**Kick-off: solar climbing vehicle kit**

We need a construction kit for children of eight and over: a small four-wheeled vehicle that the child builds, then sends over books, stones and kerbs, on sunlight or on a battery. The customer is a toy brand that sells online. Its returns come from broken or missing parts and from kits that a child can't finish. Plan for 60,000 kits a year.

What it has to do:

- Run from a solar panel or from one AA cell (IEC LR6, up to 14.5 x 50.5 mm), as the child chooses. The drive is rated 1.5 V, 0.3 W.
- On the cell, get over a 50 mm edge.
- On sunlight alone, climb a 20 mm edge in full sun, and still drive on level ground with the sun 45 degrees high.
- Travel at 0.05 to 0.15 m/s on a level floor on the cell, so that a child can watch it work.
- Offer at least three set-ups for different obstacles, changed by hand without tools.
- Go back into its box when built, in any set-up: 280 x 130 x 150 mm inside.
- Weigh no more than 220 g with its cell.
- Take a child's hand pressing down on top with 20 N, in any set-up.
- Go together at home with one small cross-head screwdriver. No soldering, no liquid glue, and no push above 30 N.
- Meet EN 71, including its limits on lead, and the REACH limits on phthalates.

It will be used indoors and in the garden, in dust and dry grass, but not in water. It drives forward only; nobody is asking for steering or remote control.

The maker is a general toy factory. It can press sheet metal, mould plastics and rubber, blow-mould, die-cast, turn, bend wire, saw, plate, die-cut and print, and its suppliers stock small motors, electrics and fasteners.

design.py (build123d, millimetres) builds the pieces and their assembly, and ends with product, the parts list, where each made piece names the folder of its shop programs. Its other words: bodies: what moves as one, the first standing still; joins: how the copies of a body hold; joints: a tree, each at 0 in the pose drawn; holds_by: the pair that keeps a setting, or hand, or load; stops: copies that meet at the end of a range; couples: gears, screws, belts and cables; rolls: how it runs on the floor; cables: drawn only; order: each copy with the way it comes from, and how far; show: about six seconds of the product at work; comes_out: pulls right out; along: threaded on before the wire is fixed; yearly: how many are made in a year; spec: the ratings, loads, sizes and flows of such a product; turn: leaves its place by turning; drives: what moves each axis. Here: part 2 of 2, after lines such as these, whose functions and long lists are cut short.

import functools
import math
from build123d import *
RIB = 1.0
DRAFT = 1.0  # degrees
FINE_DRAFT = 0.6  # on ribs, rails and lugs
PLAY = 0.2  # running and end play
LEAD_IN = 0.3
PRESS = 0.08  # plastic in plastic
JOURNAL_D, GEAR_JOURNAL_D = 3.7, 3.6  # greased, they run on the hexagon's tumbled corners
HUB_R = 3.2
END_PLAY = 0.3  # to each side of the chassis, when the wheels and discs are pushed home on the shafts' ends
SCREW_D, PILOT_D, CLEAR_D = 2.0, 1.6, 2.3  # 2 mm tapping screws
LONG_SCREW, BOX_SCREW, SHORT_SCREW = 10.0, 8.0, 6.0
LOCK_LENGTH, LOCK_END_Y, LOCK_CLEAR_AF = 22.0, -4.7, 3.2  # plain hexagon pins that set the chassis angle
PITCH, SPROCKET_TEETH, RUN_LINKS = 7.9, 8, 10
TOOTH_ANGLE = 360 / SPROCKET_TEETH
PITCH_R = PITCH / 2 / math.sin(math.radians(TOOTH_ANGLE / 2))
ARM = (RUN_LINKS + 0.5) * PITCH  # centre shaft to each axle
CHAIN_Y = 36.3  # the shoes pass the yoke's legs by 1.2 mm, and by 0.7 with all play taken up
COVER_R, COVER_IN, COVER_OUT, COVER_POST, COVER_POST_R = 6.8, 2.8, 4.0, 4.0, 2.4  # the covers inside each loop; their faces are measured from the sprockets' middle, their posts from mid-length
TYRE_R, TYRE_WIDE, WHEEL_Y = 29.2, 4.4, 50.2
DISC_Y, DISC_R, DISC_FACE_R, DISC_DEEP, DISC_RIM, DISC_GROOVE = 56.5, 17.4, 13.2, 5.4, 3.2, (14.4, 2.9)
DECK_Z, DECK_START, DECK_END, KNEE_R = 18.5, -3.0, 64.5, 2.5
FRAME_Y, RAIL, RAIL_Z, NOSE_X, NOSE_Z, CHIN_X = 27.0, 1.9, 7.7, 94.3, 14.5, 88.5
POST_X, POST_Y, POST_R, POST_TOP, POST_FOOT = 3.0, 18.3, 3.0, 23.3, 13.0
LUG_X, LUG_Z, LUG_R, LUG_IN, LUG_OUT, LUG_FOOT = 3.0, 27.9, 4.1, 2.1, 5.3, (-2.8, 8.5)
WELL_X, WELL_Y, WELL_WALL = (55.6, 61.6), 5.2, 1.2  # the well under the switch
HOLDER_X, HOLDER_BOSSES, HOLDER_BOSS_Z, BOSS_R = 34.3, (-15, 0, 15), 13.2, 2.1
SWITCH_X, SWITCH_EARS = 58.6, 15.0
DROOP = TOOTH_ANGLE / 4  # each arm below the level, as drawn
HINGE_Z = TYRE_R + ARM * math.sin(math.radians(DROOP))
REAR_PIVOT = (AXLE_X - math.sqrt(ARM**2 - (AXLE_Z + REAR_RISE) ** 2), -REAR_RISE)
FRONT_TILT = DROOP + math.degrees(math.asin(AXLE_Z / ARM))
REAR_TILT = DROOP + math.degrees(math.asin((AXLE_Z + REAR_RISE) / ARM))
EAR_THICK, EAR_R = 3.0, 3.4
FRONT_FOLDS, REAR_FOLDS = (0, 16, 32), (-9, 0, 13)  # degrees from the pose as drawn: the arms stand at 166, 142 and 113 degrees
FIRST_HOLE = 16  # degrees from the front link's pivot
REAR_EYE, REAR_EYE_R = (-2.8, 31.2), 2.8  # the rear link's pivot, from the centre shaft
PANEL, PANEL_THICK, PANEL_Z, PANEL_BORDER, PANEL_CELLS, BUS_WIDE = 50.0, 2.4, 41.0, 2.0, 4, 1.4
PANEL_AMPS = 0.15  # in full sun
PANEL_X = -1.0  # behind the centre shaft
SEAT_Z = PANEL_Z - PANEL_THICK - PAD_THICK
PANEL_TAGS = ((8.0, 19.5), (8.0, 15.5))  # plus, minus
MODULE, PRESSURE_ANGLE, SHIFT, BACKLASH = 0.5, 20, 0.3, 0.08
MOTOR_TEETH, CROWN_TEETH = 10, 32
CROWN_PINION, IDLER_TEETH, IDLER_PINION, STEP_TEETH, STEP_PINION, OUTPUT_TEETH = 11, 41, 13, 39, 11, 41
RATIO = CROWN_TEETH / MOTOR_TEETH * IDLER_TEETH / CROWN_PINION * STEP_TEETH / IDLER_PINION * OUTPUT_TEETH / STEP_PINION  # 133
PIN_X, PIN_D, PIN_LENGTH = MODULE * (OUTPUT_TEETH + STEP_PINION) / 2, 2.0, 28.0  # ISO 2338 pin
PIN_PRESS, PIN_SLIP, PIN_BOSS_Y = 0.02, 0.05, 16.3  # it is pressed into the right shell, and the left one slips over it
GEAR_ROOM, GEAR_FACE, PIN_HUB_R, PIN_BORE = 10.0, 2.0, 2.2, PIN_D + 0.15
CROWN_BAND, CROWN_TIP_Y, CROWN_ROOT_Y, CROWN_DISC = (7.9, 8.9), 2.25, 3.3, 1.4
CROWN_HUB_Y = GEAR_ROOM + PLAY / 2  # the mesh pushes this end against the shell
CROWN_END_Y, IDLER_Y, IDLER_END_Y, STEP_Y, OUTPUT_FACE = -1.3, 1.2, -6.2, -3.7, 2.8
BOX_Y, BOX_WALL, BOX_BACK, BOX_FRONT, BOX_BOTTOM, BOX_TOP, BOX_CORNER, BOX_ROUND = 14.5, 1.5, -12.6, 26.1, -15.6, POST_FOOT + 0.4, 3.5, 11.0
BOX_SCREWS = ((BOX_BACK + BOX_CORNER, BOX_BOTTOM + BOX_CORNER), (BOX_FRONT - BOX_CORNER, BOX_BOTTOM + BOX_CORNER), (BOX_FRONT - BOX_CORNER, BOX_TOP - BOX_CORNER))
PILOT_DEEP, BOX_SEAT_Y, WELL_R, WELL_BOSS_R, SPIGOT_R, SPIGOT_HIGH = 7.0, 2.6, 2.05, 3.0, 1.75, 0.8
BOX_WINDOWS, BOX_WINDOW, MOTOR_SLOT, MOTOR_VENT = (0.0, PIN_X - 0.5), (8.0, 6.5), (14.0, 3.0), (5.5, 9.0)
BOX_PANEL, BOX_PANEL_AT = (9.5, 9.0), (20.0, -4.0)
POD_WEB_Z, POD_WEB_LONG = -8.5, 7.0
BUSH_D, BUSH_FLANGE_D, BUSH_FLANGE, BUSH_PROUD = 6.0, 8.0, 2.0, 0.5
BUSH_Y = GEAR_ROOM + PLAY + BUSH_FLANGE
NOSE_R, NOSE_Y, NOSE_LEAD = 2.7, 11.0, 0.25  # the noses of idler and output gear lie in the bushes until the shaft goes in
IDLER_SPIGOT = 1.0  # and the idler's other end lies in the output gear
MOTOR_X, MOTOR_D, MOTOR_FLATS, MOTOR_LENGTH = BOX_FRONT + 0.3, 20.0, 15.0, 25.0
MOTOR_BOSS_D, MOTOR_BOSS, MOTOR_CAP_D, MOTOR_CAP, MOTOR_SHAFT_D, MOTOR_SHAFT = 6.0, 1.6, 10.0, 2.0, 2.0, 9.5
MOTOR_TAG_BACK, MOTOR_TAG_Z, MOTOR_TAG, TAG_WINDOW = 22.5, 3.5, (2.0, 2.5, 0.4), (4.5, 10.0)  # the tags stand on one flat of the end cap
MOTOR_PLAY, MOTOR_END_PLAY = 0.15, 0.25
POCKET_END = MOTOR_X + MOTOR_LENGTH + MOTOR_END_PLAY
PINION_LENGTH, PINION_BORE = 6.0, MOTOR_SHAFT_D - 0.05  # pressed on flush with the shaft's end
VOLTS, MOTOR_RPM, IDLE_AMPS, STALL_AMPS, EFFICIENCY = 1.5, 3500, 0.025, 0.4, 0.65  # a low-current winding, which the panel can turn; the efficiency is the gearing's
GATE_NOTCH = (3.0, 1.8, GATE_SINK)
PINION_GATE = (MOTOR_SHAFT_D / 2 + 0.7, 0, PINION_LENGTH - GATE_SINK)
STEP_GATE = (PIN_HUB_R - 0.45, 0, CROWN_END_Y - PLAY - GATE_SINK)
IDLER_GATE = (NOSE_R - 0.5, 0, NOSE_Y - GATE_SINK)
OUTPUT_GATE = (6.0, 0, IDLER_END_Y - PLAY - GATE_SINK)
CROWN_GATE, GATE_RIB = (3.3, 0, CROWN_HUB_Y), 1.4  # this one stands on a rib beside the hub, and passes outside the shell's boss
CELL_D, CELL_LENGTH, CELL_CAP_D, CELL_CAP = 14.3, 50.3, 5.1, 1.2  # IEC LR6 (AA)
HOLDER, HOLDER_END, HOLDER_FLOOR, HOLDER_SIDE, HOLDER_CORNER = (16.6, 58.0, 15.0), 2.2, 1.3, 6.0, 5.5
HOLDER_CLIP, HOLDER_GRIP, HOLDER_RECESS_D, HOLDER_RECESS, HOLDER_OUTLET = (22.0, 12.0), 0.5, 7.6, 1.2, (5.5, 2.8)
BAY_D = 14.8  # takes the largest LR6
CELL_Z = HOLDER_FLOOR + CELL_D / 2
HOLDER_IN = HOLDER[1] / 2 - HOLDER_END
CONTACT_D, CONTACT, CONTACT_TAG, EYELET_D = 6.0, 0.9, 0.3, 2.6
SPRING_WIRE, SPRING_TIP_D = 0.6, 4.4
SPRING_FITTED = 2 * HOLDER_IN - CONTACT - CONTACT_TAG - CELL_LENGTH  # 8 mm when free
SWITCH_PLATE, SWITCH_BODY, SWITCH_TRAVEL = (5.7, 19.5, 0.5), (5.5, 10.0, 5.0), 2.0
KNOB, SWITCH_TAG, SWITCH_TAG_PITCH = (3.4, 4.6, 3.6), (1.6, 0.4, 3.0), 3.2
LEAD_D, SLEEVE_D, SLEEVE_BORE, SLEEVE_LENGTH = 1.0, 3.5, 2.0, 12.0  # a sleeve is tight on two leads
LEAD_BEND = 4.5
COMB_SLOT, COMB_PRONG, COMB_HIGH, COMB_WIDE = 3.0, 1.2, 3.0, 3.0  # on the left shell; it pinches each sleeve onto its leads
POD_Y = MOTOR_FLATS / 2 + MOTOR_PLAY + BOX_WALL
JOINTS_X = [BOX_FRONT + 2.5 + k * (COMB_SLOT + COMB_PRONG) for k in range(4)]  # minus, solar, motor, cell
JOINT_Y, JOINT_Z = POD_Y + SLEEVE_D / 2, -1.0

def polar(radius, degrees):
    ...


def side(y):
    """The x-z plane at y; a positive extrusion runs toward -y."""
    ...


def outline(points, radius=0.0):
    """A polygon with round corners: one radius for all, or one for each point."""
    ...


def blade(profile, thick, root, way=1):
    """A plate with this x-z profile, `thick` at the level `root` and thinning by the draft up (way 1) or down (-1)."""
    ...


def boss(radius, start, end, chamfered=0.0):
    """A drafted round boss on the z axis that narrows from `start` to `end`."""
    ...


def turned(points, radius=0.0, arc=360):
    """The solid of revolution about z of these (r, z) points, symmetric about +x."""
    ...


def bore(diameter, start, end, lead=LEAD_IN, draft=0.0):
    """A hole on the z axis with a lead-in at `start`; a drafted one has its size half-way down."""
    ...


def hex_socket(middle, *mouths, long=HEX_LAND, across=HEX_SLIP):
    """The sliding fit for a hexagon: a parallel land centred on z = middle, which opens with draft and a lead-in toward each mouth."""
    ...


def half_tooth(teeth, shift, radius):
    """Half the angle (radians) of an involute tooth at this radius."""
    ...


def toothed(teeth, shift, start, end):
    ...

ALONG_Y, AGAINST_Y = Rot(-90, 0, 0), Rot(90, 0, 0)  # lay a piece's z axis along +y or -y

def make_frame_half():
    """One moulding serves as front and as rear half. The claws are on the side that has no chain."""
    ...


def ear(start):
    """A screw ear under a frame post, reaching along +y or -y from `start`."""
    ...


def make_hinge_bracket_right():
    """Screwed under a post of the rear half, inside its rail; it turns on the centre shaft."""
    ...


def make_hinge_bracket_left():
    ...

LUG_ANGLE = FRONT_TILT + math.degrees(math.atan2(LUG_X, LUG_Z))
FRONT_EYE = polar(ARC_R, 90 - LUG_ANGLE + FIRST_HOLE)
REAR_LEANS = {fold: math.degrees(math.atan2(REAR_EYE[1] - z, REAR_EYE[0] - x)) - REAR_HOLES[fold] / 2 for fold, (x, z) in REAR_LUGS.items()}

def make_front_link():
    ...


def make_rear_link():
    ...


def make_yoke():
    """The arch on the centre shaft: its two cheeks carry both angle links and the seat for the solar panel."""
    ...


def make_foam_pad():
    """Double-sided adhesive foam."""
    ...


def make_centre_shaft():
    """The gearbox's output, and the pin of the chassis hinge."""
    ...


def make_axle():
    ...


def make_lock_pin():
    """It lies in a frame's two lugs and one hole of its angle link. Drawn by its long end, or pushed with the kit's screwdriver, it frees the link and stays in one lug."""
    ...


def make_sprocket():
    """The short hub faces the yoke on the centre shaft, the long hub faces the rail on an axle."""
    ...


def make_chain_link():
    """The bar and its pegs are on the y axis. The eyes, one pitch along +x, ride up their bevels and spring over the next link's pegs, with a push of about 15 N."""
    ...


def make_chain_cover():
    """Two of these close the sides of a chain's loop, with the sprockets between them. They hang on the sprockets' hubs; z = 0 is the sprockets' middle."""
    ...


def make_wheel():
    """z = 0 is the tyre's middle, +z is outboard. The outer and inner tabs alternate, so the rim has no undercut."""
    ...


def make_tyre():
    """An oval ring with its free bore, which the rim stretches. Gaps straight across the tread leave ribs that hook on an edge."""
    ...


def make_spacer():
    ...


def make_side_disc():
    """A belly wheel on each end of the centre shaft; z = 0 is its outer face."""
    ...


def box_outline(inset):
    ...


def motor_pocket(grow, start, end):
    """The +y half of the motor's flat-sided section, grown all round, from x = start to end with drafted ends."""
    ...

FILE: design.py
def notches():
    """What is cut from a shell's joint face: seats for the motor's two bosses, windows under the gears and a slot under the motor."""
    wide, deep = BOX_WINDOW
    windows = [outline([(x - wide / 2 - 0.15, -1), (x + wide / 2 + 0.15, -1), (x + wide / 2, deep), (x - wide / 2, deep)]) for x in BOX_WINDOWS]
    with BuildPart(mode=Mode.PRIVATE) as cuts:
        for x, d in ((BOX_FRONT - 3, MOTOR_BOSS_D), (POCKET_END - 1, MOTOR_CAP_D)):
            with BuildSketch(Plane.YZ.offset(x)):
                Circle((d + PLAY) / 2)
            extrude(amount=4)
        with BuildSketch(Plane.XY.offset(BOX_BOTTOM - 1)):
            add(windows)
            with Locations((MOTOR_X + MOTOR_LENGTH * 0.6, 0)):
                SlotOverall(*MOTOR_SLOT)
        extrude(amount=7)
    return cuts.part


@functools.cache
def shell():
    """What both gearbox shells have, drawn for the +y side; they meet at y = 0."""
    inside, seat = BOX_Y - BOX_WALL, GEAR_ROOM + PLAY
    web = blade(outline([(BOX_FRONT - 1, 5), (BOX_FRONT + POD_WEB_LONG, 5), (BOX_FRONT + POD_WEB_LONG, 7), (BOX_FRONT - 1, BOX_Y - 0.5)]), RIB + 0.1, 7)
    with BuildPart(mode=Mode.PRIVATE) as half:
        with BuildSketch(Plane.XZ):
            add(box_outline(0))
        extrude(amount=BOX_Y, dir=(0, 1, 0), taper=DRAFT)
        add(motor_pocket(MOTOR_PLAY + BOX_WALL, BOX_FRONT - 1, POCKET_END + BOX_WALL))
        add(Pos(0, 0, POD_WEB_Z) * ALONG_Y * web)
        with BuildSketch(Plane.XZ):
            add(box_outline(BOX_WALL))
        extrude(amount=inside, dir=(0, 1, 0), taper=DRAFT, mode=Mode.SUBTRACT)
        add(motor_pocket(MOTOR_PLAY, MOTOR_X - MOTOR_END_PLAY, POCKET_END), mode=Mode.SUBTRACT)
        add(notches(), mode=Mode.SUBTRACT)
        # a window over the motor's end cap, and the sunk panel in the side
        with Locations((MOTOR_X + MOTOR_TAG_BACK, POD_Y, 0)):
            Box(TAG_WINDOW[0], 4, TAG_WINDOW[1], mode=Mode.SUBTRACT)
        with Locations((BOX_PANEL_AT[0], BOX_Y, BOX_PANEL_AT[1])):
            Box(BOX_PANEL[0], 0.8, BOX_PANEL[1], mode=Mode.SUBTRACT)
        # bush seat, pin boss and the ear for the frame
        with Locations(ALONG_Y):
            add(boss(BUSH_D / 2 + 1.3, inside + 0.2, BUSH_Y))
            add(bore(BUSH_D - PRESS, BUSH_Y, BOX_Y), mode=Mode.SUBTRACT)
        with Locations(Pos(PIN_X, 0, 0) * ALONG_Y):
            add([boss(PIN_HUB_R + 0.1, inside + 0.2, seat), boss(2.6, inside + 0.5, PIN_BOSS_Y, 0.5)])
            add(bore(2.4, PIN_BOSS_Y, PIN_LENGTH / 2 + 1.1), mode=Mode.SUBTRACT)
        add(ear(inside + 0.3))
    return half.part


@functools.cache
def make_gearbox_shell_left():
    """The shell with the wells for the three screw heads, and the comb for the joint sleeves."""
    comb_end = JOINTS_X[-1] + COMB_SLOT / 2 + COMB_PRONG
    with BuildPart() as half:
        add(shell())
        add(Pos(PIN_X, 0, 0) * ALONG_Y * bore(PIN_D + PIN_SLIP, GEAR_ROOM + PLAY, PIN_LENGTH / 2 + 0.1, 0.5), mode=Mode.SUBTRACT)
        with BuildSketch(side(POD_Y)):
            with Locations((comb_end, JOINT_Z)):
                Rectangle(comb_end - BOX_FRONT + 0.5, COMB_WIDE, align=(Align.MAX, Align.CENTER))
            with Locations(*[(x, JOINT_Z) for x in JOINTS_X]):
                Rectangle(COMB_SLOT, COMB_WIDE, mode=Mode.SUBTRACT)
        extrude(amount=COMB_HIGH, dir=(0, 1, 0))
        chamfer(half.edges().filter_by(Axis.Z).filter_by_position(Axis.Y, POD_Y + COMB_HIGH - 0.01, POD_Y + COMB_HIGH + 0.01).filter_by_position(Axis.X, BOX_FRONT + 0.5, comb_end - 0.5), LEAD_IN)
        with Locations(*[Pos(x, 0, z) * ALONG_Y for x, z in BOX_SCREWS]):
            add(boss(WELL_BOSS_R + 0.2, BOX_Y - 1, 0))
            add([boss(WELL_R + 0.2, BOX_Y, BOX_SEAT_Y), bore(CLEAR_D, BOX_SEAT_Y, 0, 0.1), bore(2 * SPIGOT_R + 0.1, 0, SPIGOT_HIGH + 0.1, 0.2)], mode=Mode.SUBTRACT)
    return half.part


@functools.cache
def make_gearbox_shell_right():
    """The shell with the three screw bosses, whose spigots locate the other shell, and a vent over the motor's flat."""
    with BuildPart() as half:
        add(mirror(shell(), about=Plane.XZ, mode=Mode.PRIVATE))
        add(Pos(PIN_X, 0, 0) * AGAINST_Y * bore(PIN_D - PIN_PRESS, GEAR_ROOM + PLAY, PIN_LENGTH / 2), mode=Mode.SUBTRACT)
        with Locations((MOTOR_X + 9, -POD_Y, 0)):
            Box(MOTOR_VENT[0], 4, MOTOR_VENT[1], mode=Mode.SUBTRACT)
        with Locations(*[Pos(x, 0, z) * ALONG_Y for x, z in BOX_SCREWS]):
            add([boss(BOSS_R + 0.4, 1 - BOX_Y, 0), boss(SPIGOT_R, 0, SPIGOT_HIGH)])
            add([bore(PILOT_D, SPIGOT_HIGH, -PILOT_DEEP, 0.1, FINE_DRAFT), boss(1.45, -BOX_Y, -PILOT_DEEP)], mode=Mode.SUBTRACT)
    return half.part


def make_bush():
    """Pressed into a shell from inside, where its flange is trapped by a gear's hub; z = 0 is under the flange."""
    tip, floor = BUSH_Y - BOX_Y - BUSH_PROUD, BUSH_Y - NOSE_Y - PLAY
    with BuildPart() as bush:
        add(turned([(0, tip), (BUSH_D / 2 - LEAD_IN, tip), (BUSH_D / 2, tip + LEAD_IN), (BUSH_D / 2, 0), (BUSH_FLANGE_D / 2, 0), (BUSH_FLANGE_D / 2, BUSH_FLANGE), (0, BUSH_FLANGE)]))
        add([bore(GEAR_JOURNAL_D, tip, BUSH_FLANGE), bore(2 * NOSE_R + 2 * PLAY, BUSH_FLANGE, floor, NOSE_LEAD)], mode=Mode.SUBTRACT)
    return bush.part


def make_motor_pinion():
    with BuildPart() as pinion:
        add(toothed(MOTOR_TEETH, SHIFT, 0, PINION_LENGTH))
        add(bore(PINION_BORE, 0, PINION_LENGTH, 0.15), mode=Mode.SUBTRACT)
        with Locations(PINION_GATE):
            Box(*GATE_NOTCH, align=(Align.CENTER, Align.CENTER, Align.MIN), mode=Mode.SUBTRACT)
    return pinion.part


def crown_section(radius):
    """A crown tooth at this radius: the rack tooth that rolls with the motor pinion there."""
    rolling = radius * MOTOR_TEETH / CROWN_TEETH
    pressure = math.acos(MODULE * MOTOR_TEETH / 2 * math.cos(math.radians(PRESSURE_ANGLE)) / rolling)
    half = rolling * (math.pi / MOTOR_TEETH - half_tooth(MOTOR_TEETH, SHIFT, rolling)) - BACKLASH * 0.6
    tip, root = (half + (z - rolling) * math.tan(pressure) for z in (CROWN_TIP_Y, CROWN_ROOT_Y))
    return outline([(-tip, CROWN_TIP_Y), (tip, CROWN_TIP_Y), (root, CROWN_ROOT_Y), (-root, CROWN_ROOT_Y)])


# The four gears on the pin and the shaft are drawn with z as the gearbox's y.
@functools.cache
def make_crown_gear():
    with BuildPart(mode=Mode.PRIVATE) as tooth:
        for radius in CROWN_BAND:
            with BuildSketch(Plane.YZ.offset(radius)):
                add(crown_section(radius))
        loft(ruled=True)
    foot, reach = CROWN_ROOT_Y + CROWN_DISC / 2, CROWN_GATE[0] + GATE_RIB / 2
    gate_rib = blade(outline([(0, foot), (reach + 0.1, foot), (reach, CROWN_HUB_Y), (0, CROWN_HUB_Y)]), GATE_RIB, foot)
    with BuildPart() as gear:
        add(turned([(0, CROWN_ROOT_Y), (CROWN_BAND[1] + 0.15, CROWN_ROOT_Y), (CROWN_BAND[1] + 0.15, CROWN_ROOT_Y + CROWN_DISC), (0, CROWN_ROOT_Y + CROWN_DISC)]))
        with PolarLocations(0, CROWN_TEETH):
            add(tooth.part)
        add([toothed(CROWN_PINION, SHIFT, CROWN_END_Y, CROWN_ROOT_Y), boss(PIN_HUB_R + 0.1, CROWN_ROOT_Y + CROWN_DISC, CROWN_HUB_Y)])
        add(gate_rib)
        add(bore(PIN_BORE, CROWN_HUB_Y, CROWN_END_Y, 0.2), mode=Mode.SUBTRACT)
    return gear.part


@functools.cache
def make_idler_gear():
    """It runs loose on the centre shaft. Until that is in, its spigot stands in the output gear and its nose in a bush."""
    with BuildPart() as gear:
        add([toothed(IDLER_TEETH, -SHIFT, IDLER_Y - GEAR_FACE, IDLER_Y), toothed(IDLER_PINION, SHIFT, IDLER_END_Y, IDLER_Y - GEAR_FACE), boss(HUB_R + 0.2, IDLER_Y, GEAR_ROOM)])
        add([boss(NOSE_R, GEAR_ROOM, NOSE_Y, NOSE_LEAD), boss(NOSE_R, IDLER_END_Y, IDLER_END_Y - IDLER_SPIGOT, NOSE_LEAD)])
        add([bore(GEAR_JOURNAL_D, end, IDLER_Y, 0.15) for end in (NOSE_Y, IDLER_END_Y - IDLER_SPIGOT)], mode=Mode.SUBTRACT)
        with Locations(IDLER_GATE):
            Box(*GATE_NOTCH, align=(Align.CENTER, Align.CENTER, Align.MIN), mode=Mode.SUBTRACT)
    return gear.part


@functools.cache
def make_step_gear():
    with BuildPart() as gear:
        add([toothed(STEP_TEETH, -SHIFT, STEP_Y - GEAR_FACE, STEP_Y), toothed(STEP_PINION, SHIFT, -GEAR_ROOM, STEP_Y - GEAR_FACE), boss(PIN_HUB_R + 0.1, STEP_Y, CROWN_END_Y - PLAY)])
        add(bore(PIN_BORE, CROWN_END_Y - PLAY, -GEAR_ROOM, 0.2), mode=Mode.SUBTRACT)
        with Locations(STEP_GATE):
            Box(*GATE_NOTCH, align=(Align.CENTER, Align.CENTER, Align.MIN), mode=Mode.SUBTRACT)
    return gear.part


@functools.cache
def make_output_gear():
    """The centre shaft slides through its hexagon; bush and idler keep it in its place."""
    face = IDLER_END_Y - PLAY
    floor = face - IDLER_SPIGOT
    with BuildPart() as gear:
        add([toothed(OUTPUT_TEETH, -SHIFT, face - OUTPUT_FACE, face), boss(HUB_R + 0.4, face - OUTPUT_FACE, -GEAR_ROOM), boss(NOSE_R, -GEAR_ROOM, -NOSE_Y, NOSE_LEAD)])
        add([bore(2 * NOSE_R + 2 * PLAY, face, floor, NOSE_LEAD), hex_socket((floor - NOSE_Y) / 2, floor, -NOSE_Y, long=floor + NOSE_Y)], mode=Mode.SUBTRACT)
        with Locations(OUTPUT_GATE):
            Box(*GATE_NOTCH, align=(Align.CENTER, Align.CENTER, Align.MIN), mode=Mode.SUBTRACT)
    return gear.part


# ================================================================ bought parts
def make_motor():
    """The can, with its front face at z = 0 and its two solder tags on the end cap."""
    with BuildPart() as can:
        with BuildSketch():
            Circle(MOTOR_D / 2)
            Rectangle(MOTOR_D, MOTOR_FLATS, mode=Mode.INTERSECT)
        extrude(amount=-MOTOR_LENGTH)
        Cylinder(MOTOR_BOSS_D / 2, MOTOR_BOSS, align=(Align.CENTER, Align.CENTER, Align.MIN))
        with Locations((0, 0, -MOTOR_LENGTH)):
            Cylinder(MOTOR_CAP_D / 2, MOTOR_CAP, align=(Align.CENTER, Align.CENTER, Align.MAX))
        with Locations(*[(x, MOTOR_FLATS / 2, -MOTOR_TAG_BACK) for x in (-MOTOR_TAG_Z, MOTOR_TAG_Z)]):
            Box(*MOTOR_TAG, align=(Align.CENTER, Align.MIN, Align.CENTER))
        add(turned([(0, MOTOR_BOSS), (1.03, MOTOR_BOSS), (1.03, -3), (6.5, -3), (6.5, -18), (1.03, -18), (1.03, -MOTOR_LENGTH - 0.1), (0, -MOTOR_LENGTH - 0.1)]), mode=Mode.SUBTRACT)
    return can.part


def make_motor_rotor():
    r = MOTOR_SHAFT_D / 2
    with BuildPart() as rotor:
        add(turned([(0, MOTOR_SHAFT), (r - 0.2, MOTOR_SHAFT), (r, MOTOR_SHAFT - 0.2), (r, -3.1), (6.2, -3.1), (6.2, -17.9), (r, -17.9), (r, -MOTOR_LENGTH), (0, -MOTOR_LENGTH)]))
    return rotor.part


def make_gear_pin():
    with BuildPart() as pin:
        Cylinder(PIN_D / 2, PIN_LENGTH, align=(Align.CENTER, Align.CENTER, Align.MIN))
        chamfer(pin.edges().filter_by(GeomType.CIRCLE), 0.2)
    return pin.part


def make_screw(d, length):
    """A pan-head tapping screw with a cross recess."""
    head, high = 0.95 * d, 0.83 * d
    with BuildPart() as screw:
        add(turned([(0, -length), (0.1 * d, -length), (d / 2, 0.8 * d - length), (d / 2, 0), (head, 0), (head, high), (0, high)], (0, 0, 0, 0, 0, 0.35 * d, 0)))
        with Locations((0, 0, high)), PolarLocations(0, 2, angular_range=180):
            Box(d, 0.25 * d, d, mode=Mode.SUBTRACT)
    return screw.part


def make_holder_screw():
    """A countersunk tapping screw, 2 x 6."""
    with BuildPart() as screw:
        add(turned([(0, -6), (0.2, -6), (SCREW_D / 2, -4.4), (SCREW_D / 2, -0.9), (1.9, 0), (0, 0)]))
        with PolarLocations(0, 2, angular_range=180):
            Box(2, 0.5, 1.2, mode=Mode.SUBTRACT)
    return screw.part


def make_cell():
    r, top = CELL_D / 2, CELL_LENGTH - CELL_CAP
    with BuildPart() as cell:
        add(turned([(0, 0), (r, 0), (r, top), (CELL_CAP_D / 2, top), (CELL_CAP_D / 2, CELL_LENGTH), (0, CELL_LENGTH)], (0, 0.6, 0.6, 0, 0.3, 0)))
    return cell.part


def make_cell_holder():
    """A stock holder for one AA cell, standing on z = 0 and lying along y."""
    wide, long, high = HOLDER
    clip, clip_high = HOLDER_CLIP
    end_view = outline([(-wide / 2, 0), (wide / 2, 0), (wide / 2, high), (-wide / 2, high)], (0.6, 0.6, HOLDER_CORNER, HOLDER_CORNER))
    with BuildPart() as holder:
        with BuildSketch(Plane.XZ):
            add(end_view)
        extrude(amount=long / 2, both=True)
        fillet([edge for end in holder.faces().filter_by(Axis.Y) for edge in end.edges()], 0.5)
        with BuildSketch(side(HOLDER_IN)):
            with Locations((0, HOLDER_FLOOR + BAY_D / 2 - 0.02)):
                Circle(BAY_D / 2)
                Rectangle(CELL_D - 2 * HOLDER_GRIP, high, align=(Align.CENTER, Align.MIN))
        extrude(amount=2 * HOLDER_IN, mode=Mode.SUBTRACT)
        with BuildSketch(Plane.YZ):
            add(outline([(-HOLDER_IN, high), (-HOLDER_IN, HOLDER_SIDE), (-clip / 2 - 2, HOLDER_SIDE), (-clip / 2, clip_high), (clip / 2, clip_high), (clip / 2 + 2, HOLDER_SIDE), (HOLDER_IN, HOLDER_SIDE), (HOLDER_IN, high)]))
        extrude(amount=wide, both=True, mode=Mode.SUBTRACT)
        for hand in (-1, 1):
            with Locations(Pos(0, hand * long / 2, CELL_Z) * ALONG_Y):
                Cylinder(HOLDER_RECESS_D / 2, 2 * HOLDER_RECESS, mode=Mode.SUBTRACT)
                Cylinder(EYELET_D / 2, 2 * HOLDER_END, mode=Mode.SUBTRACT)
            with Locations(Pos(HOLDER_OUTLET[0], hand * long / 2, HOLDER_OUTLET[1]) * ALONG_Y):
                Cylinder(1.2, 2 * HOLDER_END + 4, mode=Mode.SUBTRACT)
        add(turned([(0, 0), (CLEAR_D / 2, 0), (CLEAR_D / 2, HOLDER_FLOOR - 0.95), (1.9, HOLDER_FLOOR - 0.2), (1.9, 3), (0, 3)]), mode=Mode.SUBTRACT)
    return holder.part


def make_holder_contact():
    """An eyelet through the holder's end wall, with a solder tag toward the lead's outlet; z = 0 is the wall's inner face."""
    wall = HOLDER_END - HOLDER_RECESS
    with BuildPart() as contact:
        add(turned([(0, CONTACT), (CONTACT_D / 2, CONTACT), (CONTACT_D / 2, 0), (EYELET_D / 2, 0), (EYELET_D / 2, -wall), (1.8, -wall), (1.8, -wall - 0.4), (0.9, -wall - 0.4), (0.9, -0.2), (0, -0.2)]))
        Box(math.hypot(HOLDER_OUTLET[0], CELL_Z - HOLDER_OUTLET[1]) + 0.4, 1.2, CONTACT_TAG, align=(Align.MIN, Align.CENTER, Align.MIN))
    return contact.part


def make_holder_spring():
    """A conical coil whose largest turn is closed round the eyelet's head."""
    foot, tip = CONTACT_D / 2 - 0.02, SPRING_TIP_D / 2
    with BuildPart() as spring:
        add(turned([(foot, 0), (foot + SPRING_WIRE, 0), (foot + SPRING_WIRE, SPRING_WIRE + 0.2), (tip, SPRING_FITTED), (tip - SPRING_WIRE, SPRING_FITTED), (foot, SPRING_WIRE + 0.05)]))
    return spring.part


def make_switch():
    """The case of a three-position slide switch; z = 0 is under its ears."""
    with BuildPart() as case:
        with BuildSketch():
            RectangleRounded(*SWITCH_PLATE[:2], 0.6)
            with GridLocations(0, SWITCH_EARS, 1, 2):
                Circle(CLEAR_D / 2, mode=Mode.SUBTRACT)
        extrude(amount=SWITCH_PLATE[2])
        Box(*SWITCH_BODY, align=(Align.CENTER, Align.CENTER, Align.MAX))
        with Locations((0, 0, -SWITCH_BODY[2])), GridLocations(0, SWITCH_TAG_PITCH, 1, 3):
            Box(*SWITCH_TAG, align=(Align.CENTER, Align.CENTER, Align.MAX))
        Box(KNOB[0] + 0.1, KNOB[1] + 2 * SWITCH_TRAVEL, 2, mode=Mode.SUBTRACT)
        with Locations((0, 0, -1.5)):
            Box(KNOB[0] + 1.1, KNOB[1] + 2 * SWITCH_TRAVEL, 2.1, mode=Mode.SUBTRACT)
    return case.part


def make_switch_knob():
    with BuildPart() as knob:
        with Locations((0, 0, -1.5)):
            Box(KNOB[0] + 1, KNOB[1], 2)
        with Locations((0, 0, -0.5)):
            Box(*KNOB[:2], KNOB[2] + 1, align=(Align.CENTER, Align.CENTER, Align.MIN))
        with Locations((0, 0, KNOB[2] + 0.5)), GridLocations(0, 1.1, 1, 3):
            Box(KNOB[0], 0.4, 0.6, mode=Mode.SUBTRACT)
    return knob.part


CELL_STRIP = (PANEL - 2 * PANEL_BORDER) / PANEL_CELLS


def make_solar_panel():
    """Four cells under epoxy on a board; z = 0 is the lit face, and two solder tags are underneath."""
    with BuildPart() as panel:
        Box(PANEL, PANEL, PANEL_THICK, align=(Align.CENTER, Align.CENTER, Align.MAX))
        chamfer(panel.edges().group_by(Axis.Z)[-1], 0.7)
        with BuildSketch():
            Rectangle(PANEL - 2 * PANEL_BORDER + 0.4, PANEL - 2 * PANEL_BORDER + 0.4)
            with GridLocations(0, CELL_STRIP, 1, PANEL_CELLS):
                Rectangle(PANEL - 2 * PANEL_BORDER - 0.4, CELL_STRIP - 0.4, mode=Mode.SUBTRACT)
            Rectangle(BUS_WIDE, PANEL - 2 * PANEL_BORDER)
        extrude(amount=-0.2, mode=Mode.SUBTRACT)
        with Locations(*[(x, y, -PANEL_THICK) for x, y in PANEL_TAGS]):
            Box(3, 2.4, 1.2)
    return panel.part


def make_panel_ribbon():
    """The tinned ribbon that joins the cells."""
    with BuildPart() as ribbon:
        Box(BUS_WIDE, PANEL - 2 * PANEL_BORDER, 0.2, align=(Align.CENTER, Align.CENTER, Align.MAX))
    return ribbon.part


def make_joint_sleeve():
    """Cut from the kit's soft, clear tube and pushed over the twisted ends of two or three leads."""
    with BuildPart() as sleeve:
        with BuildSketch():
            Circle(SLEEVE_D / 2)
            Circle(SLEEVE_BORE / 2, mode=Mode.SUBTRACT)
        extrude(amount=SLEEVE_LENGTH)
    return sleeve.part


# ================================================================ places
CENTRE = Pos(0, 0, HINGE_Z)
FRONT = CENTRE * Rot(0, FRONT_TILT, 0)
REAR = CENTRE * Rot(0, 0, 180) * Rot(0, REAR_TILT, 0) * Pos(-REAR_PIVOT[0], 0, -REAR_PIVOT[1])
FRONT_AXLE, REAR_AXLE = (Pos(hand * ARM * math.cos(math.radians(DROOP)), 0, TYRE_R) for hand in (1, -1))
MOTOR = FRONT * Pos(MOTOR_X, 0, 0) * Rot(0, -90, 0)
HOLDER_AT, SWITCH_AT = FRONT * Pos(HOLDER_X, 0, DECK_Z), FRONT * Pos(SWITCH_X, 0, DECK_Z)
# How far each shaft is turned, from +x toward +z, so that its sprockets meet the chains' bars.
TWO_FLATS = 120  # the centre sprockets are pushed on two flats further round
CENTRE_TURN, FRONT_TURN, REAR_TURN = 3 * TOOTH_ANGLE - DROOP - TWO_FLATS, DROOP, DROOP + TOOTH_ANGLE


def on_shaft(axis, turn, y, outward=1):
    """A piece's place on a cross shaft, its z axis toward +y or -y."""
    return axis * Pos(0, y, 0) * Rot(0, -turn, 0) * (ALONG_Y if outward > 0 else AGAINST_Y)


def chain(start, heading, y):
    """The links of one loop round the sprocket at `start` and the one an arm's length further on."""
    first = [polar(PITCH_R, 270 - k * TOOTH_ANGLE) for k in range(SPROCKET_TEETH // 2 + 1)]
    second = [(ARM + x, z) for x, z in (polar(PITCH_R, 90 + (0.5 - k) * TOOTH_ANGLE) for k in range(SPROCKET_TEETH // 2 + 2))]
    run = lambda a, b: [(a[0] + (b[0] - a[0]) * k / RUN_LINKS, a[1] + (b[1] - a[1]) * k / RUN_LINKS) for k in range(1, RUN_LINKS)]
    bars = first + run(first[-1], second[0]) + second + run(second[-1], first[0])
    return [start * Rot(0, -heading, 0) * Pos(a[0], y, a[1]) * Rot(0, -math.degrees(math.atan2(b[1] - a[1], b[0] - a[0])), 0) for a, b in zip(bars, bars[1:] + bars[:1])]


def meshing(turn, teeth, mate_teeth, toward):
    """The turn of a gear that meshes with one standing at `turn`, which sees it in the direction `toward`."""
    return toward + 180 + 180 / mate_teeth + (toward - turn) * teeth / mate_teeth


FRONT_CHAIN, REAR_CHAIN = chain(CENTRE, -DROOP, CHAIN_Y), chain(REAR_AXLE, DROOP, -CHAIN_Y)
# The inner covers of the front and rear chain, then the outer ones, which take the screws.
COVERS = [on_shaft(FRONT_AXLE, 180 - DROOP, CHAIN_Y, -1), on_shaft(REAR_AXLE, DROOP, -CHAIN_Y, 1), on_shaft(CENTRE, -DROOP, CHAIN_Y, 1), on_shaft(CENTRE, 180 + DROOP, -CHAIN_Y, -1)]
COVER_SCREWS = [place * Pos(ARM / 2 - COVER_POST, 0, COVER_OUT) for place in COVERS[2:]]
OUTPUT_TURN = CENTRE_TURN + FRONT_TILT
STEP_TURN = meshing(OUTPUT_TURN, OUTPUT_TEETH, STEP_PINION, 0)
IDLER_TURN = meshing(STEP_TURN, STEP_TEETH, IDLER_PINION, 180)
CROWN_TURN = meshing(IDLER_TURN, IDLER_TEETH, CROWN_PINION, 0)
PINION_TURN = 90 + 180 / MOTOR_TEETH - CROWN_TURN * CROWN_TEETH / MOTOR_TEETH
GEAR_PIN = FRONT * Pos(PIN_X, 0, 0)
WHEELS = [on_shaft(FRONT_AXLE, FRONT_TURN + 60, -WHEEL_Y, -1), on_shaft(FRONT_AXLE, FRONT_TURN, WHEEL_Y), on_shaft(REAR_AXLE, REAR_TURN - 60, -WHEEL_Y, -1), on_shaft(REAR_AXLE, REAR_TURN, WHEEL_Y)]
FRONT_LINK = CENTRE * Pos(FRONT_EYE[0], 0, FRONT_EYE[1]) * Rot(0, LUG_ANGLE - FIRST_HOLE, 0) * AGAINST_Y
REAR_LINK = CENTRE * Pos(REAR_EYE[0], 0, REAR_EYE[1]) * Rot(0, 0, 180) * Rot(0, REAR_LEANS[0], 0) * AGAINST_Y
LINK_SCREWS = [CENTRE * Pos(x, LUG_OUT, z) * ALONG_Y for x, z in (FRONT_EYE, REAR_EYE)]
LOCK_PINS = [on_shaft(half * Pos(LUG_X, 0, LUG_Z), 0, hand * (LOCK_END_Y + LOCK_LENGTH / 2)) for half, hand in ((FRONT, 1), (REAR, -1))]
POST_SCREWS = [half * Pos(POST_X, y, POST_FOOT - EAR_THICK) * Rot(180, 0, 0) for half in (FRONT, REAR) for y in (-POST_Y, POST_Y)]
TAG_TURN = -math.degrees(math.atan2(CELL_Z - HOLDER_OUTLET[1], HOLDER_OUTLET[0]))
SLEEVES = [FRONT * Pos(x, JOINT_Y, JOINT_Z - SLEEVE_LENGTH / 2) for x in JOINTS_X]

if __name__ == "__main__":
    frame, sprocket, wheel, tyre, link = make_frame_half(), make_sprocket(), make_wheel(), make_tyre(), make_chain_link()
    long_screw, box_screw, short_screw = (make_screw(SCREW_D, length) for length in (LONG_SCREW, BOX_SCREW, SHORT_SCREW))
    assembly = Compound(children=[
        CENTRE * make_yoke(),  # Yoke-1
        CENTRE * Pos(PANEL_X, 0, SEAT_Z) * make_foam_pad(),  # Foam pad-1
        CENTRE * Pos(PANEL_X, 0, PANEL_Z) * make_solar_panel(),  # Solar panel-1
        CENTRE * Pos(PANEL_X, 0, PANEL_Z) * make_panel_ribbon(),  # Panel ribbon-1
        FRONT_LINK * make_front_link(),  # Front link-1
        REAR_LINK * make_rear_link(),  # Rear link-1
        *[place * long_screw for place in LINK_SCREWS],  # Link screw
        *[place * make_lock_pin() for place in LOCK_PINS],  # Lock pin
        *[place * frame for place in (FRONT, REAR)],  # Frame half
        REAR * make_hinge_bracket_right(),  # Hinge bracket right-1
        REAR * make_hinge_bracket_left(),  # Hinge bracket left-1
        *[place * long_screw for place in POST_SCREWS],  # Post screw
        FRONT * make_gearbox_shell_left(),  # Gearbox shell left-1
        FRONT * make_gearbox_shell_right(),  # Gearbox shell right-1
        *[FRONT * Pos(x, BOX_SEAT_Y, z) * ALONG_Y * box_screw for x, z in BOX_SCREWS],  # Gearbox screw
        *[on_shaft(FRONT, 0, hand * BUSH_Y, -hand) * make_bush() for hand in (-1, 1)],  # Bush
        on_shaft(GEAR_PIN, 0, -PIN_LENGTH / 2) * make_gear_pin(),  # Gear pin-1
        MOTOR * make_motor(),  # Motor-1
        MOTOR * make_motor_rotor(),  # Motor rotor-1
        MOTOR * Pos(0, 0, MOTOR_SHAFT - PINION_LENGTH) * Rot(0, 0, PINION_TURN) * make_motor_pinion(),  # Motor pinion-1
        on_shaft(GEAR_PIN, CROWN_TURN, 0) * make_crown_gear(),  # Crown gear-1
        on_shaft(FRONT, IDLER_TURN, 0) * make_idler_gear(),  # Idler gear-1
        on_shaft(GEAR_PIN, STEP_TURN, 0) * make_step_gear(),  # Step gear-1
        on_shaft(FRONT, OUTPUT_TURN, 0) * make_output_gear(),  # Output gear-1
        on_shaft(CENTRE, CENTRE_TURN, 0) * make_centre_shaft(),  # Centre shaft-1
        *[on_shaft(axis, turn, 0) * make_axle() for axis, turn in ((FRONT_AXLE, FRONT_TURN), (REAR_AXLE, REAR_TURN))],  # Axle
        *[on_shaft(CENTRE, CENTRE_TURN + TWO_FLATS, hand * CHAIN_Y, hand) * sprocket for hand in (1, -1)],  # Sprocket
        on_shaft(FRONT_AXLE, FRONT_TURN, CHAIN_Y, -1) * sprocket,  # Sprocket-3
        on_shaft(REAR_AXLE, REAR_TURN, -CHAIN_Y, 1) * sprocket,  # Sprocket-4
        on_shaft(FRONT_AXLE, FRONT_TURN, -FRAME_Y - END_PLAY, -1) * make_spacer(),  # Spacer-1
        on_shaft(REAR_AXLE, REAR_TURN, FRAME_Y + END_PLAY, 1) * make_spacer(),  # Spacer-2
        *[on_shaft(CENTRE, CENTRE_TURN, hand * DISC_Y, hand) * make_side_disc() for hand in (1, -1)],  # Side disc
        *[place * wheel for place in WHEELS],  # Wheel
        *[place * tyre for place in WHEELS],  # Tyre
        *[place * link for place in FRONT_CHAIN + REAR_CHAIN],  # Chain link
        *[place * make_chain_cover() for place in COVERS],  # Chain cover
        *[place * box_screw for place in COVER_SCREWS],  # Cover screw
        HOLDER_AT * make_cell_holder(),  # Cell holder-1
        *[on_shaft(HOLDER_AT * Pos(0, 0, CELL_Z), TAG_TURN, hand * HOLDER_IN, -hand) * make_holder_contact() for hand in (1, -1)],  # Holder contact
        on_shaft(HOLDER_AT * Pos(0, 0, CELL_Z), 0, CONTACT_TAG - HOLDER_IN) * make_holder_spring(),  # Holder spring-1

        HOLDER_AT * Pos(0, 0, HOLDER_FLOOR - 0.2) * make_holder_screw(),  # Holder screw-1
        on_shaft(HOLDER_AT * Pos(0, 0, CELL_Z), 0, HOLDER_IN - CONTACT - CELL_LENGTH) * make_cell(),  # Cell-1
        SWITCH_AT * make_switch(),  # Switch-1
        SWITCH_AT * make_switch_knob(),  # Switch knob-1
        *[SWITCH_AT * Pos(0, hand * SWITCH_EARS / 2, SWITCH_PLATE[2]) * short_screw for hand in (-1, 1)],  # Switch screw
        *[place * make_joint_sleeve() for place in SLEEVES],  # Joint sleeve
    ])


# ================================================================ the product
def point(place, *local):
    return [round(v, 3) for v in (place * Pos(*local)).position]


def way(place, *local):
    return [round(v, 4) for v in ((place * Pos(*local)).position - place.position).normalized()]


def copies(name, first, last=None):
    return [f"{name}-{k}" for k in (range(first, last + 1) if last else range(1, first + 1))]


def lead(colour, *stations):
    """A 28 AWG lead through stations (point, direction) on the front half, or (point, direction, "yoke")."""
    through = [[body[0] if body else "front", point(CENTRE if body else FRONT, *at), way(CENTRE if body else FRONT, *heading)] for at, heading, *body in stations]
    return {"d": LEAD_D, "finish": f"{colour} plastic", "through": through}


def holder_exit(hand):
    """From a contact's tag, out through the end wall, over the rail and down through the side window."""
    x, z = HOLDER_X + HOLDER_OUTLET[0], DECK_Z + HOLDER_OUTLET[1]
    return [((x, hand * HOLDER_IN, z), (0, hand, 0)), ((x, hand * 29, z), (0, hand, 0)), ((x + 4.4, hand * 33.3, z + 1), (1, 0, 0.15)), ((x + 8.9, hand * 28.7, z + 1.2), (0.1, -hand, -0.1)), ((50, hand * 21.8, 17.5), (0.1, -0.5 * hand, -1))]


def panel_drop(tag, y):
    """From a tag under the panel, through the hinge window; the loop beside the gearbox is 18 mm of slack for folding."""
    return [((PANEL_X + tag[0], tag[1], PANEL_Z - PANEL_THICK - 0.6), (0.4, 0, -1), "yoke"), ((8, tag[1] + 1, 36), (1, 0, -0.5)), ((15.5, y, 21), (0, 0, -1)),
            ((12, y, 1), (0, 0, -1)), ((17, y, -4), (1, 0, 0)), ((22, y, 1), (0.1, 0, 1))]


def switch_exit(k):
    """From a tag of the switch, out of its well toward the gearbox."""
    y, z = k * SWITCH_TAG_PITCH, DECK_Z - SWITCH_BODY[2] - 1
    return [((SWITCH_X - SWITCH_TAG[0] / 2, y, z), (-1, 0, 0)), ((WELL_X[0] - 2, y, z), (-1, 0, 0))]


def motor_exit(hand):
    return (MOTOR_X + MOTOR_TAG_BACK, MOTOR_FLATS / 2 + MOTOR_TAG[1], hand * MOTOR_TAG_Z), (0, 1, 0)


def into_sleeve(k, bearing, rise=2.0):
    """From this bearing (degrees from +x), round a bend that ends `rise` above a sleeve, and down into it, where the bare ends are twisted."""
    (dx, dy), mouth = polar(1, bearing), JOINT_Z + SLEEVE_LENGTH / 2
    at = lambda out, z: (JOINTS_X[k] + out * dx, JOINT_Y + out * dy, z)
    return [(at(LEAD_D / 2 + LEAD_BEND, mouth + rise + LEAD_BEND), (-dx, -dy, 0)), (at(LEAD_D / 2, mouth + rise), (0, 0, -1)), (at(0, JOINT_Z - 3), (0, 0, -1))]


def shaft_torque(amps):
    """N m on the centre shaft when the motor takes this current."""
    per_amp = VOLTS * (1 - IDLE_AMPS / STALL_AMPS) / (MOTOR_RPM * math.pi / 30)
    return round((amps - IDLE_AMPS) * per_amp * RATIO * EFFICIENCY, 3)


def setting(k):
    """The joints' values at one of the three chassis angles."""
    fold = REAR_FOLDS[k]
    return {"front": FRONT_FOLDS[k], "rear": fold, "rear link": round(REAR_LEANS[fold] - REAR_LEANS[0], 2)}


STALL_TORQUE = shaft_torque(STALL_AMPS)
HAND = 20  # N: a child's hand on the panel
FREED, PULLED = LUG_IN + PLAY - LOCK_END_Y, LOCK_LENGTH  # a lock pin is then clear of its link, and right out
FRONT_LOOP, REAR_LOOP = copies("Chain link", len(FRONT_CHAIN)), copies("Chain link", len(FRONT_CHAIN) + 1, 2 * len(FRONT_CHAIN))
Y, BACK_Y = [0, 1, 0], [0, -1, 0]
DECK_UP, DECK_DOWN, REAR_DOWN = way(FRONT, 0, 0, 1), way(FRONT, 0, 0, -1), way(REAR, 0, 0, -1)
STEEL = "mild steel S235"  # bright drawn, and free of lead as a toy must be
WHITE, BLACK, CREAM = "#e4e4e8 plastic", "#232326 plastic", "#f1ecdc plastic"
MOTOR_NAME = f"brushed DC motor, size 130, low-current winding, {VOLTS:g} V 0.3 W, {MOTOR_RPM} rpm, {IDLE_AMPS * 1000:g} mA free, {STALL_AMPS:g} A at stall, knurled shaft end, with leads"
HOLDER_NAME = "battery holder for one AA cell, with spring, solder tags and leads"
SWITCH_NAME = "slide switch, single pole, on-off-on, 1 A, ears 15 mm apart, with leads"
PANEL_NAME = f"solar panel 50 x 50, 2 V {PANEL_AMPS * 1000:g} mA, four cells under epoxy, with leads"


def made(name, material, finish, **more):
    return {name: {"folder": name.lower().replace(" ", "_"), "material": material, "finish": finish, **more}}


def hinge(name, on, at, axis=Y, **more):
    return {"name": name, "type": "hinge", "on": on, "moves": name, "at": at, "axis": axis, **more}


def put(names, direction, travel):
    return {"put": [names] if isinstance(names, str) else names, "from": direction, "travel": travel}


product = {
    "name": "DIY solar climbing vehicle",
    "yearly": 60000,
    "pieces": {
        **made("Frame half", "ABS", WHITE),
        **made("Hinge bracket right", "ABS", WHITE),
        **made("Hinge bracket left", "ABS", WHITE),
        **made("Yoke", "ABS", WHITE),
        **made("Front link", "ABS", WHITE),
        **made("Rear link", "ABS", WHITE),
        **made("Wheel", "ABS", WHITE),
        **made("Sprocket", "ABS", WHITE),
        **made("Spacer", "ABS", WHITE),
        **made("Side disc", "ABS", "#38383b plastic"),
        **made("Tyre", "rubber NR", "black rubber"),
        **made("Chain link", "acetal (POM)", "#161618 plastic"),
        **made("Chain cover", "ABS", WHITE),
        **made("Gearbox shell left", "ABS", BLACK),
        **made("Gearbox shell right", "ABS", BLACK),
        **made("Bush", "acetal (POM)", WHITE),
        **made("Motor pinion", "PA6", CREAM),
        **made("Crown gear", "acetal (POM)", WHITE),
        **made("Idler gear", "PA6", CREAM),
        **made("Step gear", "acetal (POM)", WHITE),
        **made("Output gear", "PA6", CREAM),
        **made("Centre shaft", STEEL, "nickel"),
        **made("Axle", STEEL, "nickel"),
        **made("Lock pin", STEEL, "nickel"),
        **made("Foam pad", "foam", "white foam"),
        **made("Joint sleeve", "PVC", "clear", flexible=True),  # a soft grade without phthalates
        "Link screw": {"bought": f"TAPPING {SCREW_D:g}x{LONG_SCREW:g}"},
        "Post screw": {"bought": f"TAPPING {SCREW_D:g}x{LONG_SCREW:g}"},
        "Gearbox screw": {"bought": f"TAPPING {SCREW_D:g}x{BOX_SCREW:g}"},
        "Cover screw": {"bought": f"TAPPING {SCREW_D:g}x{BOX_SCREW:g}"},
        "Switch screw": {"bought": f"TAPPING {SCREW_D:g}x{SHORT_SCREW:g}"},
        "Holder screw": {"bought": "countersunk tapping screw 2 x 6", "material": "steel", "finish": "zinc steel", "threads": [{"male": True, "d": SCREW_D, "pitch": -0.9, "from": [0, 0, -1], "to": [0, 0, -6]}]},
        "Gear pin": {"bought": f"ISO2338 {PIN_D:g}x{PIN_LENGTH:g}"},
        "Motor": {"bought": MOTOR_NAME, "material": "steel", "finish": "zinc steel", "grams": 12},
        "Motor rotor": {"bought": MOTOR_NAME, "material": "steel", "finish": "steel", "grams": 5},
        "Cell": {"bought": "CELL AA", "finish": "#1e9be6 paint", "grams": 23},
        "Cell holder": {"bought": HOLDER_NAME, "material": "PP", "finish": BLACK},
        "Holder contact": {"bought": HOLDER_NAME, "material": "brass C260", "finish": "nickel"},
        "Holder spring": {"bought": HOLDER_NAME, "material": "spring steel", "finish": "nickel", "grams": 0.2},
        "Switch": {"bought": SWITCH_NAME, "material": "steel", "finish": "blackened steel", "grams": 0.8},
        "Switch knob": {"bought": SWITCH_NAME, "material": "acetal (POM)", "finish": "black plastic"},
        "Solar panel": {"bought": PANEL_NAME, "material": "FR4", "finish": "#2b2d3a plastic", "grams": 8},
        "Panel ribbon": {"bought": PANEL_NAME, "material": "copper", "finish": "tin"},
    },
    "bodies": {
        "yoke": ["Yoke-1", "Foam pad-1", "Solar panel-1", "Panel ribbon-1", *copies("Link screw", 2)],
        "front": ["Frame half-1", "Gearbox shell left-1", "Gearbox shell right-1", *copies("Gearbox screw", 3), *copies("Bush", 2), "Gear pin-1", "Motor-1", *copies("Post screw", 2),
                  "Cell holder-1", *copies("Holder contact", 2), "Holder spring-1", "Holder screw-1", "Cell-1", "Switch-1", *copies("Switch screw", 2), *copies("Joint sleeve", 4), *FRONT_LOOP,
                  "Chain cover-1", "Chain cover-3", "Cover screw-1"],
        "rear": ["Frame half-2", "Hinge bracket right-1", "Hinge bracket left-1", *copies("Post screw", 3, 4), *REAR_LOOP, "Chain cover-2", "Chain cover-4", "Cover screw-2"],
        "front link": ["Front link-1"],
        "rear link": ["Rear link-1"],
        "front lock": ["Lock pin-1"],
        "rear lock": ["Lock pin-2"],
        "switch": ["Switch knob-1"],
        "centre shaft": ["Centre shaft-1", "Output gear-1", *copies("Sprocket", 2), *copies("Side disc", 2)],
        "step gear": ["Step gear-1"],
        "idler gear": ["Idler gear-1"],
        "crown gear": ["Crown gear-1"],
        "motor": ["Motor rotor-1", "Motor pinion-1"],
        "front axle": ["Axle-1", "Sprocket-3", "Spacer-1", *copies("Wheel", 2), *copies("Tyre", 2)],
        "rear axle": ["Axle-2", "Sprocket-4", "Spacer-2", *copies("Wheel", 3, 4), *copies("Tyre", 3, 4)],
    },
    "joins": [
        ["Foam pad-1", "Yoke-1", "glue"], ["Solar panel-1", "Foam pad-1", "glue"],
        ["Panel ribbon-1", "Solar panel-1", "glue"],  # soldered to the cells and potted in the bought panel's epoxy
        ["Cell-1", "Cell holder-1", "snap"], ["Holder spring-1", "Holder contact-2", "crimp"],
        ["Bush-1", "Gearbox shell right-1", "press"], ["Bush-2", "Gearbox shell left-1", "press"],
        ["Motor pinion-1", "Motor rotor-1", "press"],
        ["Gear pin-1", "Gearbox shell right-1", "press"],
        *[[sleeve, "Gearbox shell left-1", "clamp"] for sleeve in copies("Joint sleeve", 4)],
        # Discs and wheels are pushed home on their crush ribs by hand. Sprockets, spacers and output gear slide on, keyed by the hexagon and shut in by their neighbours.
        *[[disc, "Centre shaft-1", "press"] for disc in copies("Side disc", 2)],
        *[[f"Wheel-{k}", f"Axle-{(k + 1) // 2}", "press"] for k in range(1, 5)],
        *[[tyre, wheel, "snap"] for tyre, wheel in zip(copies("Tyre", 4), copies("Wheel", 4))],  # stretched over the tabs, and gripping by its tension
        *[[a, b, "snap"] for loop in (FRONT_LOOP, REAR_LOOP) for a, b in zip(loop, loop[1:] + loop[:1])],
    ],
    "joints": [
        hinge("front", "yoke", point(CENTRE, 0, 0, 0), range=[FRONT_FOLDS[0], FRONT_FOLDS[-1]], after={"front lock": FREED}, holds_by=["Lock pin-1", "Front link-1"], lifted=True),
        hinge("rear", "yoke", point(CENTRE, 0, 0, 0), BACK_Y, range=[REAR_FOLDS[0], REAR_FOLDS[-1]], after={"rear lock": FREED}, holds_by=["Lock pin-2", "Rear link-1"], lifted=True),
        hinge("front link", "yoke", point(FRONT_LINK, 0, 0, 0), range=[-45, 6], after={"front lock": FREED}, holds_by=["Lock pin-1", "Front link-1"]),
        hinge("rear link", "yoke", point(REAR_LINK, 0, 0, 0), BACK_Y, range=[-8, 12], after={"rear lock": FREED}, holds_by=["Lock pin-2", "Rear link-1"]),
        *[{"name": f"{half} lock", "type": "slide", "on": half, "moves": f"{half} lock", "at": point(LOCK_PINS[k - 1], 0, 0, 0), "axis": Y, "range": [0, PULLED], "comes_out": True,
           "holds_by": [f"Lock pin-{k}", f"Frame half-{k}"]} for k, half in ((1, "front"), (2, "rear"))],
        {"name": "switch", "type": "slide", "on": "front", "moves": "switch", "at": point(SWITCH_AT, 0, 0, 0), "axis": Y, "range": [-SWITCH_TRAVEL, SWITCH_TRAVEL], "holds_by": ["Switch knob-1", "Switch-1"]},
        hinge("centre shaft", "front", point(CENTRE, 0, 0, 0)),
        hinge("step gear", "front", point(GEAR_PIN, 0, STEP_Y, 0)),
        hinge("idler gear", "front", point(CENTRE, 0, 0, 0)),
        hinge("crown gear", "front", point(GEAR_PIN, 0, CROWN_ROOT_Y, 0)),
        hinge("motor", "front", point(MOTOR, 0, 0, 0), way(MOTOR, 0, 0, 1)),
        hinge("front axle", "front", point(FRONT_AXLE, 0, 0, 0)),
        hinge("rear axle", "rear", point(REAR_AXLE, 0, 0, 0)),
    ],
    "stops": [{"joint": "switch", "at": end, "between": ["Switch knob-1", "Switch-1"]} for end in (-SWITCH_TRAVEL, SWITCH_TRAVEL)],
    "couples": [
        {"follows": "step gear", "drive": "centre shaft", "ratio": -OUTPUT_TEETH / STEP_PINION, "between": ["Step gear-1", "Output gear-1"]},
        {"follows": "idler gear", "drive": "step gear", "ratio": -STEP_TEETH / IDLER_PINION, "between": ["Idler gear-1", "Step gear-1"]},
        {"follows": "crown gear", "drive": "idler gear", "ratio": -IDLER_TEETH / CROWN_PINION, "between": ["Crown gear-1", "Idler gear-1"]},
        {"follows": "motor", "drive": "crown gear", "ratio": CROWN_TEETH / MOTOR_TEETH, "between": ["Motor pinion-1", "Crown gear-1"]},
        *[{"follows": "front axle", "drive": "centre shaft", "between": ["Sprocket-3", "Sprocket-1"], "belt": link} for link in FRONT_LOOP],
        *[{"follows": "rear axle", "drive": "centre shaft", "between": ["Sprocket-4", "Sprocket-2"], "belt": link} for link in REAR_LOOP],
    ],
    # On the cell: 26 rpm and 0.08 m/s when running free, 0.04 N m at 0.15 A, 0.125 N m at stall.
    # On the panel: 0.042 N m in full sun, where lifting the front axle up a step takes 0.032; 0.027 with the sun 45 degrees high, where level ground takes 0.007.
    "drives": [{"joint": "centre shaft", "by": ["Motor-1", "Motor rotor-1"], "rated": 0.04, "peak": STALL_TORQUE, "speed": round(6 * MOTOR_RPM / RATIO)}],
    "rolls": {"along": [1, 0, 0], "wheels": [["front axle", "Tyre-1"], ["rear axle", "Tyre-3"]], "driven_by": "front axle"},
    # Supply: the AA cell (1.5 V; 0.05 A on level ground, 0.4 A at stall) or the panel (2 V, 150 mA). There is no driver, encoder or sensor.
    # Motor, switch, holder and panel come with their leads soldered on; the builder twists four joints, sleeves them and presses the sleeves into the comb.
    # Red takes the cell's plus and yellow the panel's plus to the switch's outer tags; green takes its middle tag to the motor.
    # The minus leads of cell (black), motor (black) and panel (blue) share the fourth joint. The switch's middle position is the stop,
    # and keeps the panel from charging the cell. One alkaline cell has no fuse.
    "cables": [
        lead("red", *holder_exit(1), ((48.5, 18, 11.5), (-0.9, -0.5, -0.5)), *into_sleeve(3, 60, 0.5)),
        lead("red", *switch_exit(1), *into_sleeve(3, -60)),
        lead("green", *switch_exit(0), ((46, 1.2, 12.6), (-1, 0.35, 0)), *into_sleeve(2, -60)),
        lead("green", motor_exit(1), ((47.5, 17, 3.5), (-0.6, 1, 0)), ((41, 20, 6.5), (-1, -0.2, 0.7)), *into_sleeve(2, 80, 0)),
        lead("yellow", *switch_exit(-1), ((42, -0.5, 12.5), (-1, 0.4, 0)), *into_sleeve(1, -60)),
        lead("yellow", *panel_drop(PANEL_TAGS[0], 22.5), ((27.5, 21.5, 10.5), (1, -0.4, 0.5)), *into_sleeve(1, 100)),
        lead("black", *holder_exit(-1), ((47.5, -16.5, 11.5), (-0.9, 0.7, -0.2)), ((33, -7.5, 11), (-1, 0.6, 0.1)), ((29, 0, 12.6), (-0.1, 1, 0)), *into_sleeve(0, -90)),
        lead("black", motor_exit(-1), ((45.5, 20, -3), (-1, 0.8, 0.1)), ((35, 20.5, 4), (-0.8, -0.4, 0.9)), *into_sleeve(0, 55, 0)),
        lead("blue", *panel_drop(PANEL_TAGS[1], 20.5), ((23.3, 19.5, 6.5), (0.4, -0.5, 1)), *into_sleeve(0, 120, 0)),
    ],
    "order": [
        {"group": "motor", "steps": [{"put": ["Motor-1", "Motor rotor-1"]}, put("Motor pinion-1", way(MOTOR, 0, 0, 1), 10)]},
        {"group": "left shell", "steps": [{"put": ["Gearbox shell left-1"]}, put("Bush-2", BACK_Y, 20)]},
        {"group": "gearbox", "steps": [
            {"put": ["Gearbox shell right-1"]}, put("Bush-1", Y, 20), put("Gear pin-1", Y, 30),
            put("Output gear-1", Y, 20), put("Step gear-1", Y, 30), put("Idler gear-1", Y, 20), put("@motor", Y, 20), put("Crown gear-1", Y, 20),
            put("@left shell", Y, 20), put(copies("Gearbox screw", 3), Y, 25)]},
        {"put": ["Frame half-1"]},
        {"put": ["Switch-1", "Switch knob-1"], "from": DECK_UP, "travel": 15}, put(copies("Switch screw", 2), DECK_UP, 15),
        {"put": ["Cell holder-1", *copies("Holder contact", 2), "Holder spring-1"], "from": DECK_UP, "travel": 15}, put("Holder screw-1", DECK_UP, 25),
        put("@gearbox", DECK_DOWN, 30), put(copies("Post screw", 2), DECK_DOWN, 30),
        {"group": "rear half", "steps": [{"put": ["Frame half-2"]}, put(["Hinge bracket right-1", "Hinge bracket left-1"], REAR_DOWN, 15), put(copies("Post screw", 3, 4), REAR_DOWN, 25)]},
        put("@rear half", [-1, 0, 0], 40), put("Yoke-1", [0, 0, 1], 45), put("Centre shaft-1", BACK_Y, 110),
        {**put("Front link-1", [1, 0, 0.3], 15), "turn": {"at": point(FRONT_LINK, 0, 0, 0), "axis": Y, "angle": -40}},
        put("Rear link-1", [-1, 0, 0], 25), put(copies("Link screw", 2), Y, 15), put(copies("Lock pin", 2), Y, 15),
        put(copies("Axle", 2), Y, 110),
        put("Chain cover-1", Y, 30), put("Chain cover-2", BACK_Y, 30),
        put(["Sprocket-1", "Sprocket-3", "Spacer-2"], Y, 30), put(["Sprocket-2", "Sprocket-4", "Spacer-1"], BACK_Y, 30),
        put("Chain cover-3", Y, 30), put("Chain cover-4", BACK_Y, 30), put("Cover screw-1", Y, 25), put("Cover screw-2", BACK_Y, 25),
        *[put(name, way(place, 0, 0, 1), 6) for name, place in zip(FRONT_LOOP + REAR_LOOP, FRONT_CHAIN + REAR_CHAIN)],
        *[{"group": f"wheel {k}", "steps": [{"put": [f"Wheel-{k}"]}, put(f"Tyre-{k}", way(place, 0, 0, 1), 12)]} for k, place in enumerate(WHEELS, 1)],
        *[put(f"@wheel {k}", way(place, 0, 0, 1), 15) for k, place in enumerate(WHEELS, 1)],
        put("Side disc-1", Y, 15), put("Side disc-2", BACK_Y, 15),
        put("Foam pad-1", [0, 0, 1], 10), put(["Solar panel-1", "Panel ribbon-1"], [0, 0, 1], 10),
        *[{"put": [sleeve], "path": [[0, COMB_HIGH + 1, 0], [25 * v for v in DECK_DOWN]]} for sleeve in copies("Joint sleeve", 4)],
        put("Cell-1", DECK_UP, 20),
    ],
    "show": [
        {"move": {"switch": SWITCH_TRAVEL}, "seconds": 0.3},
        {"move": {"centre shaft": 270}, "seconds": 1.5, "steady": True},
        {"move": {"switch": 0}, "seconds": 0.2},
        {"move": {"front lock": FREED, "rear lock": FREED}, "seconds": 0.4},
        {"move": setting(0), "seconds": 0.6},
        {"move": setting(2), "seconds": 1.2},
        {"move": {"front lock": 0, "rear lock": 0}, "seconds": 0.4},
        {"move": {"switch": -SWITCH_TRAVEL}, "seconds": 0.3},
        {"move": {"centre shaft": 630}, "seconds": 2.0, "steady": True},
    ],
    "spec": {"size": [220, 115, 90], "grams": 190, "volts": VOLTS, "watts": 0.3,
             "loads": [{"on": "Solar panel-1", "newtons": HAND, "way": [0, 0, -1]}, {"joint": "centre shaft", "newton_metres": STALL_TORQUE}]},
}
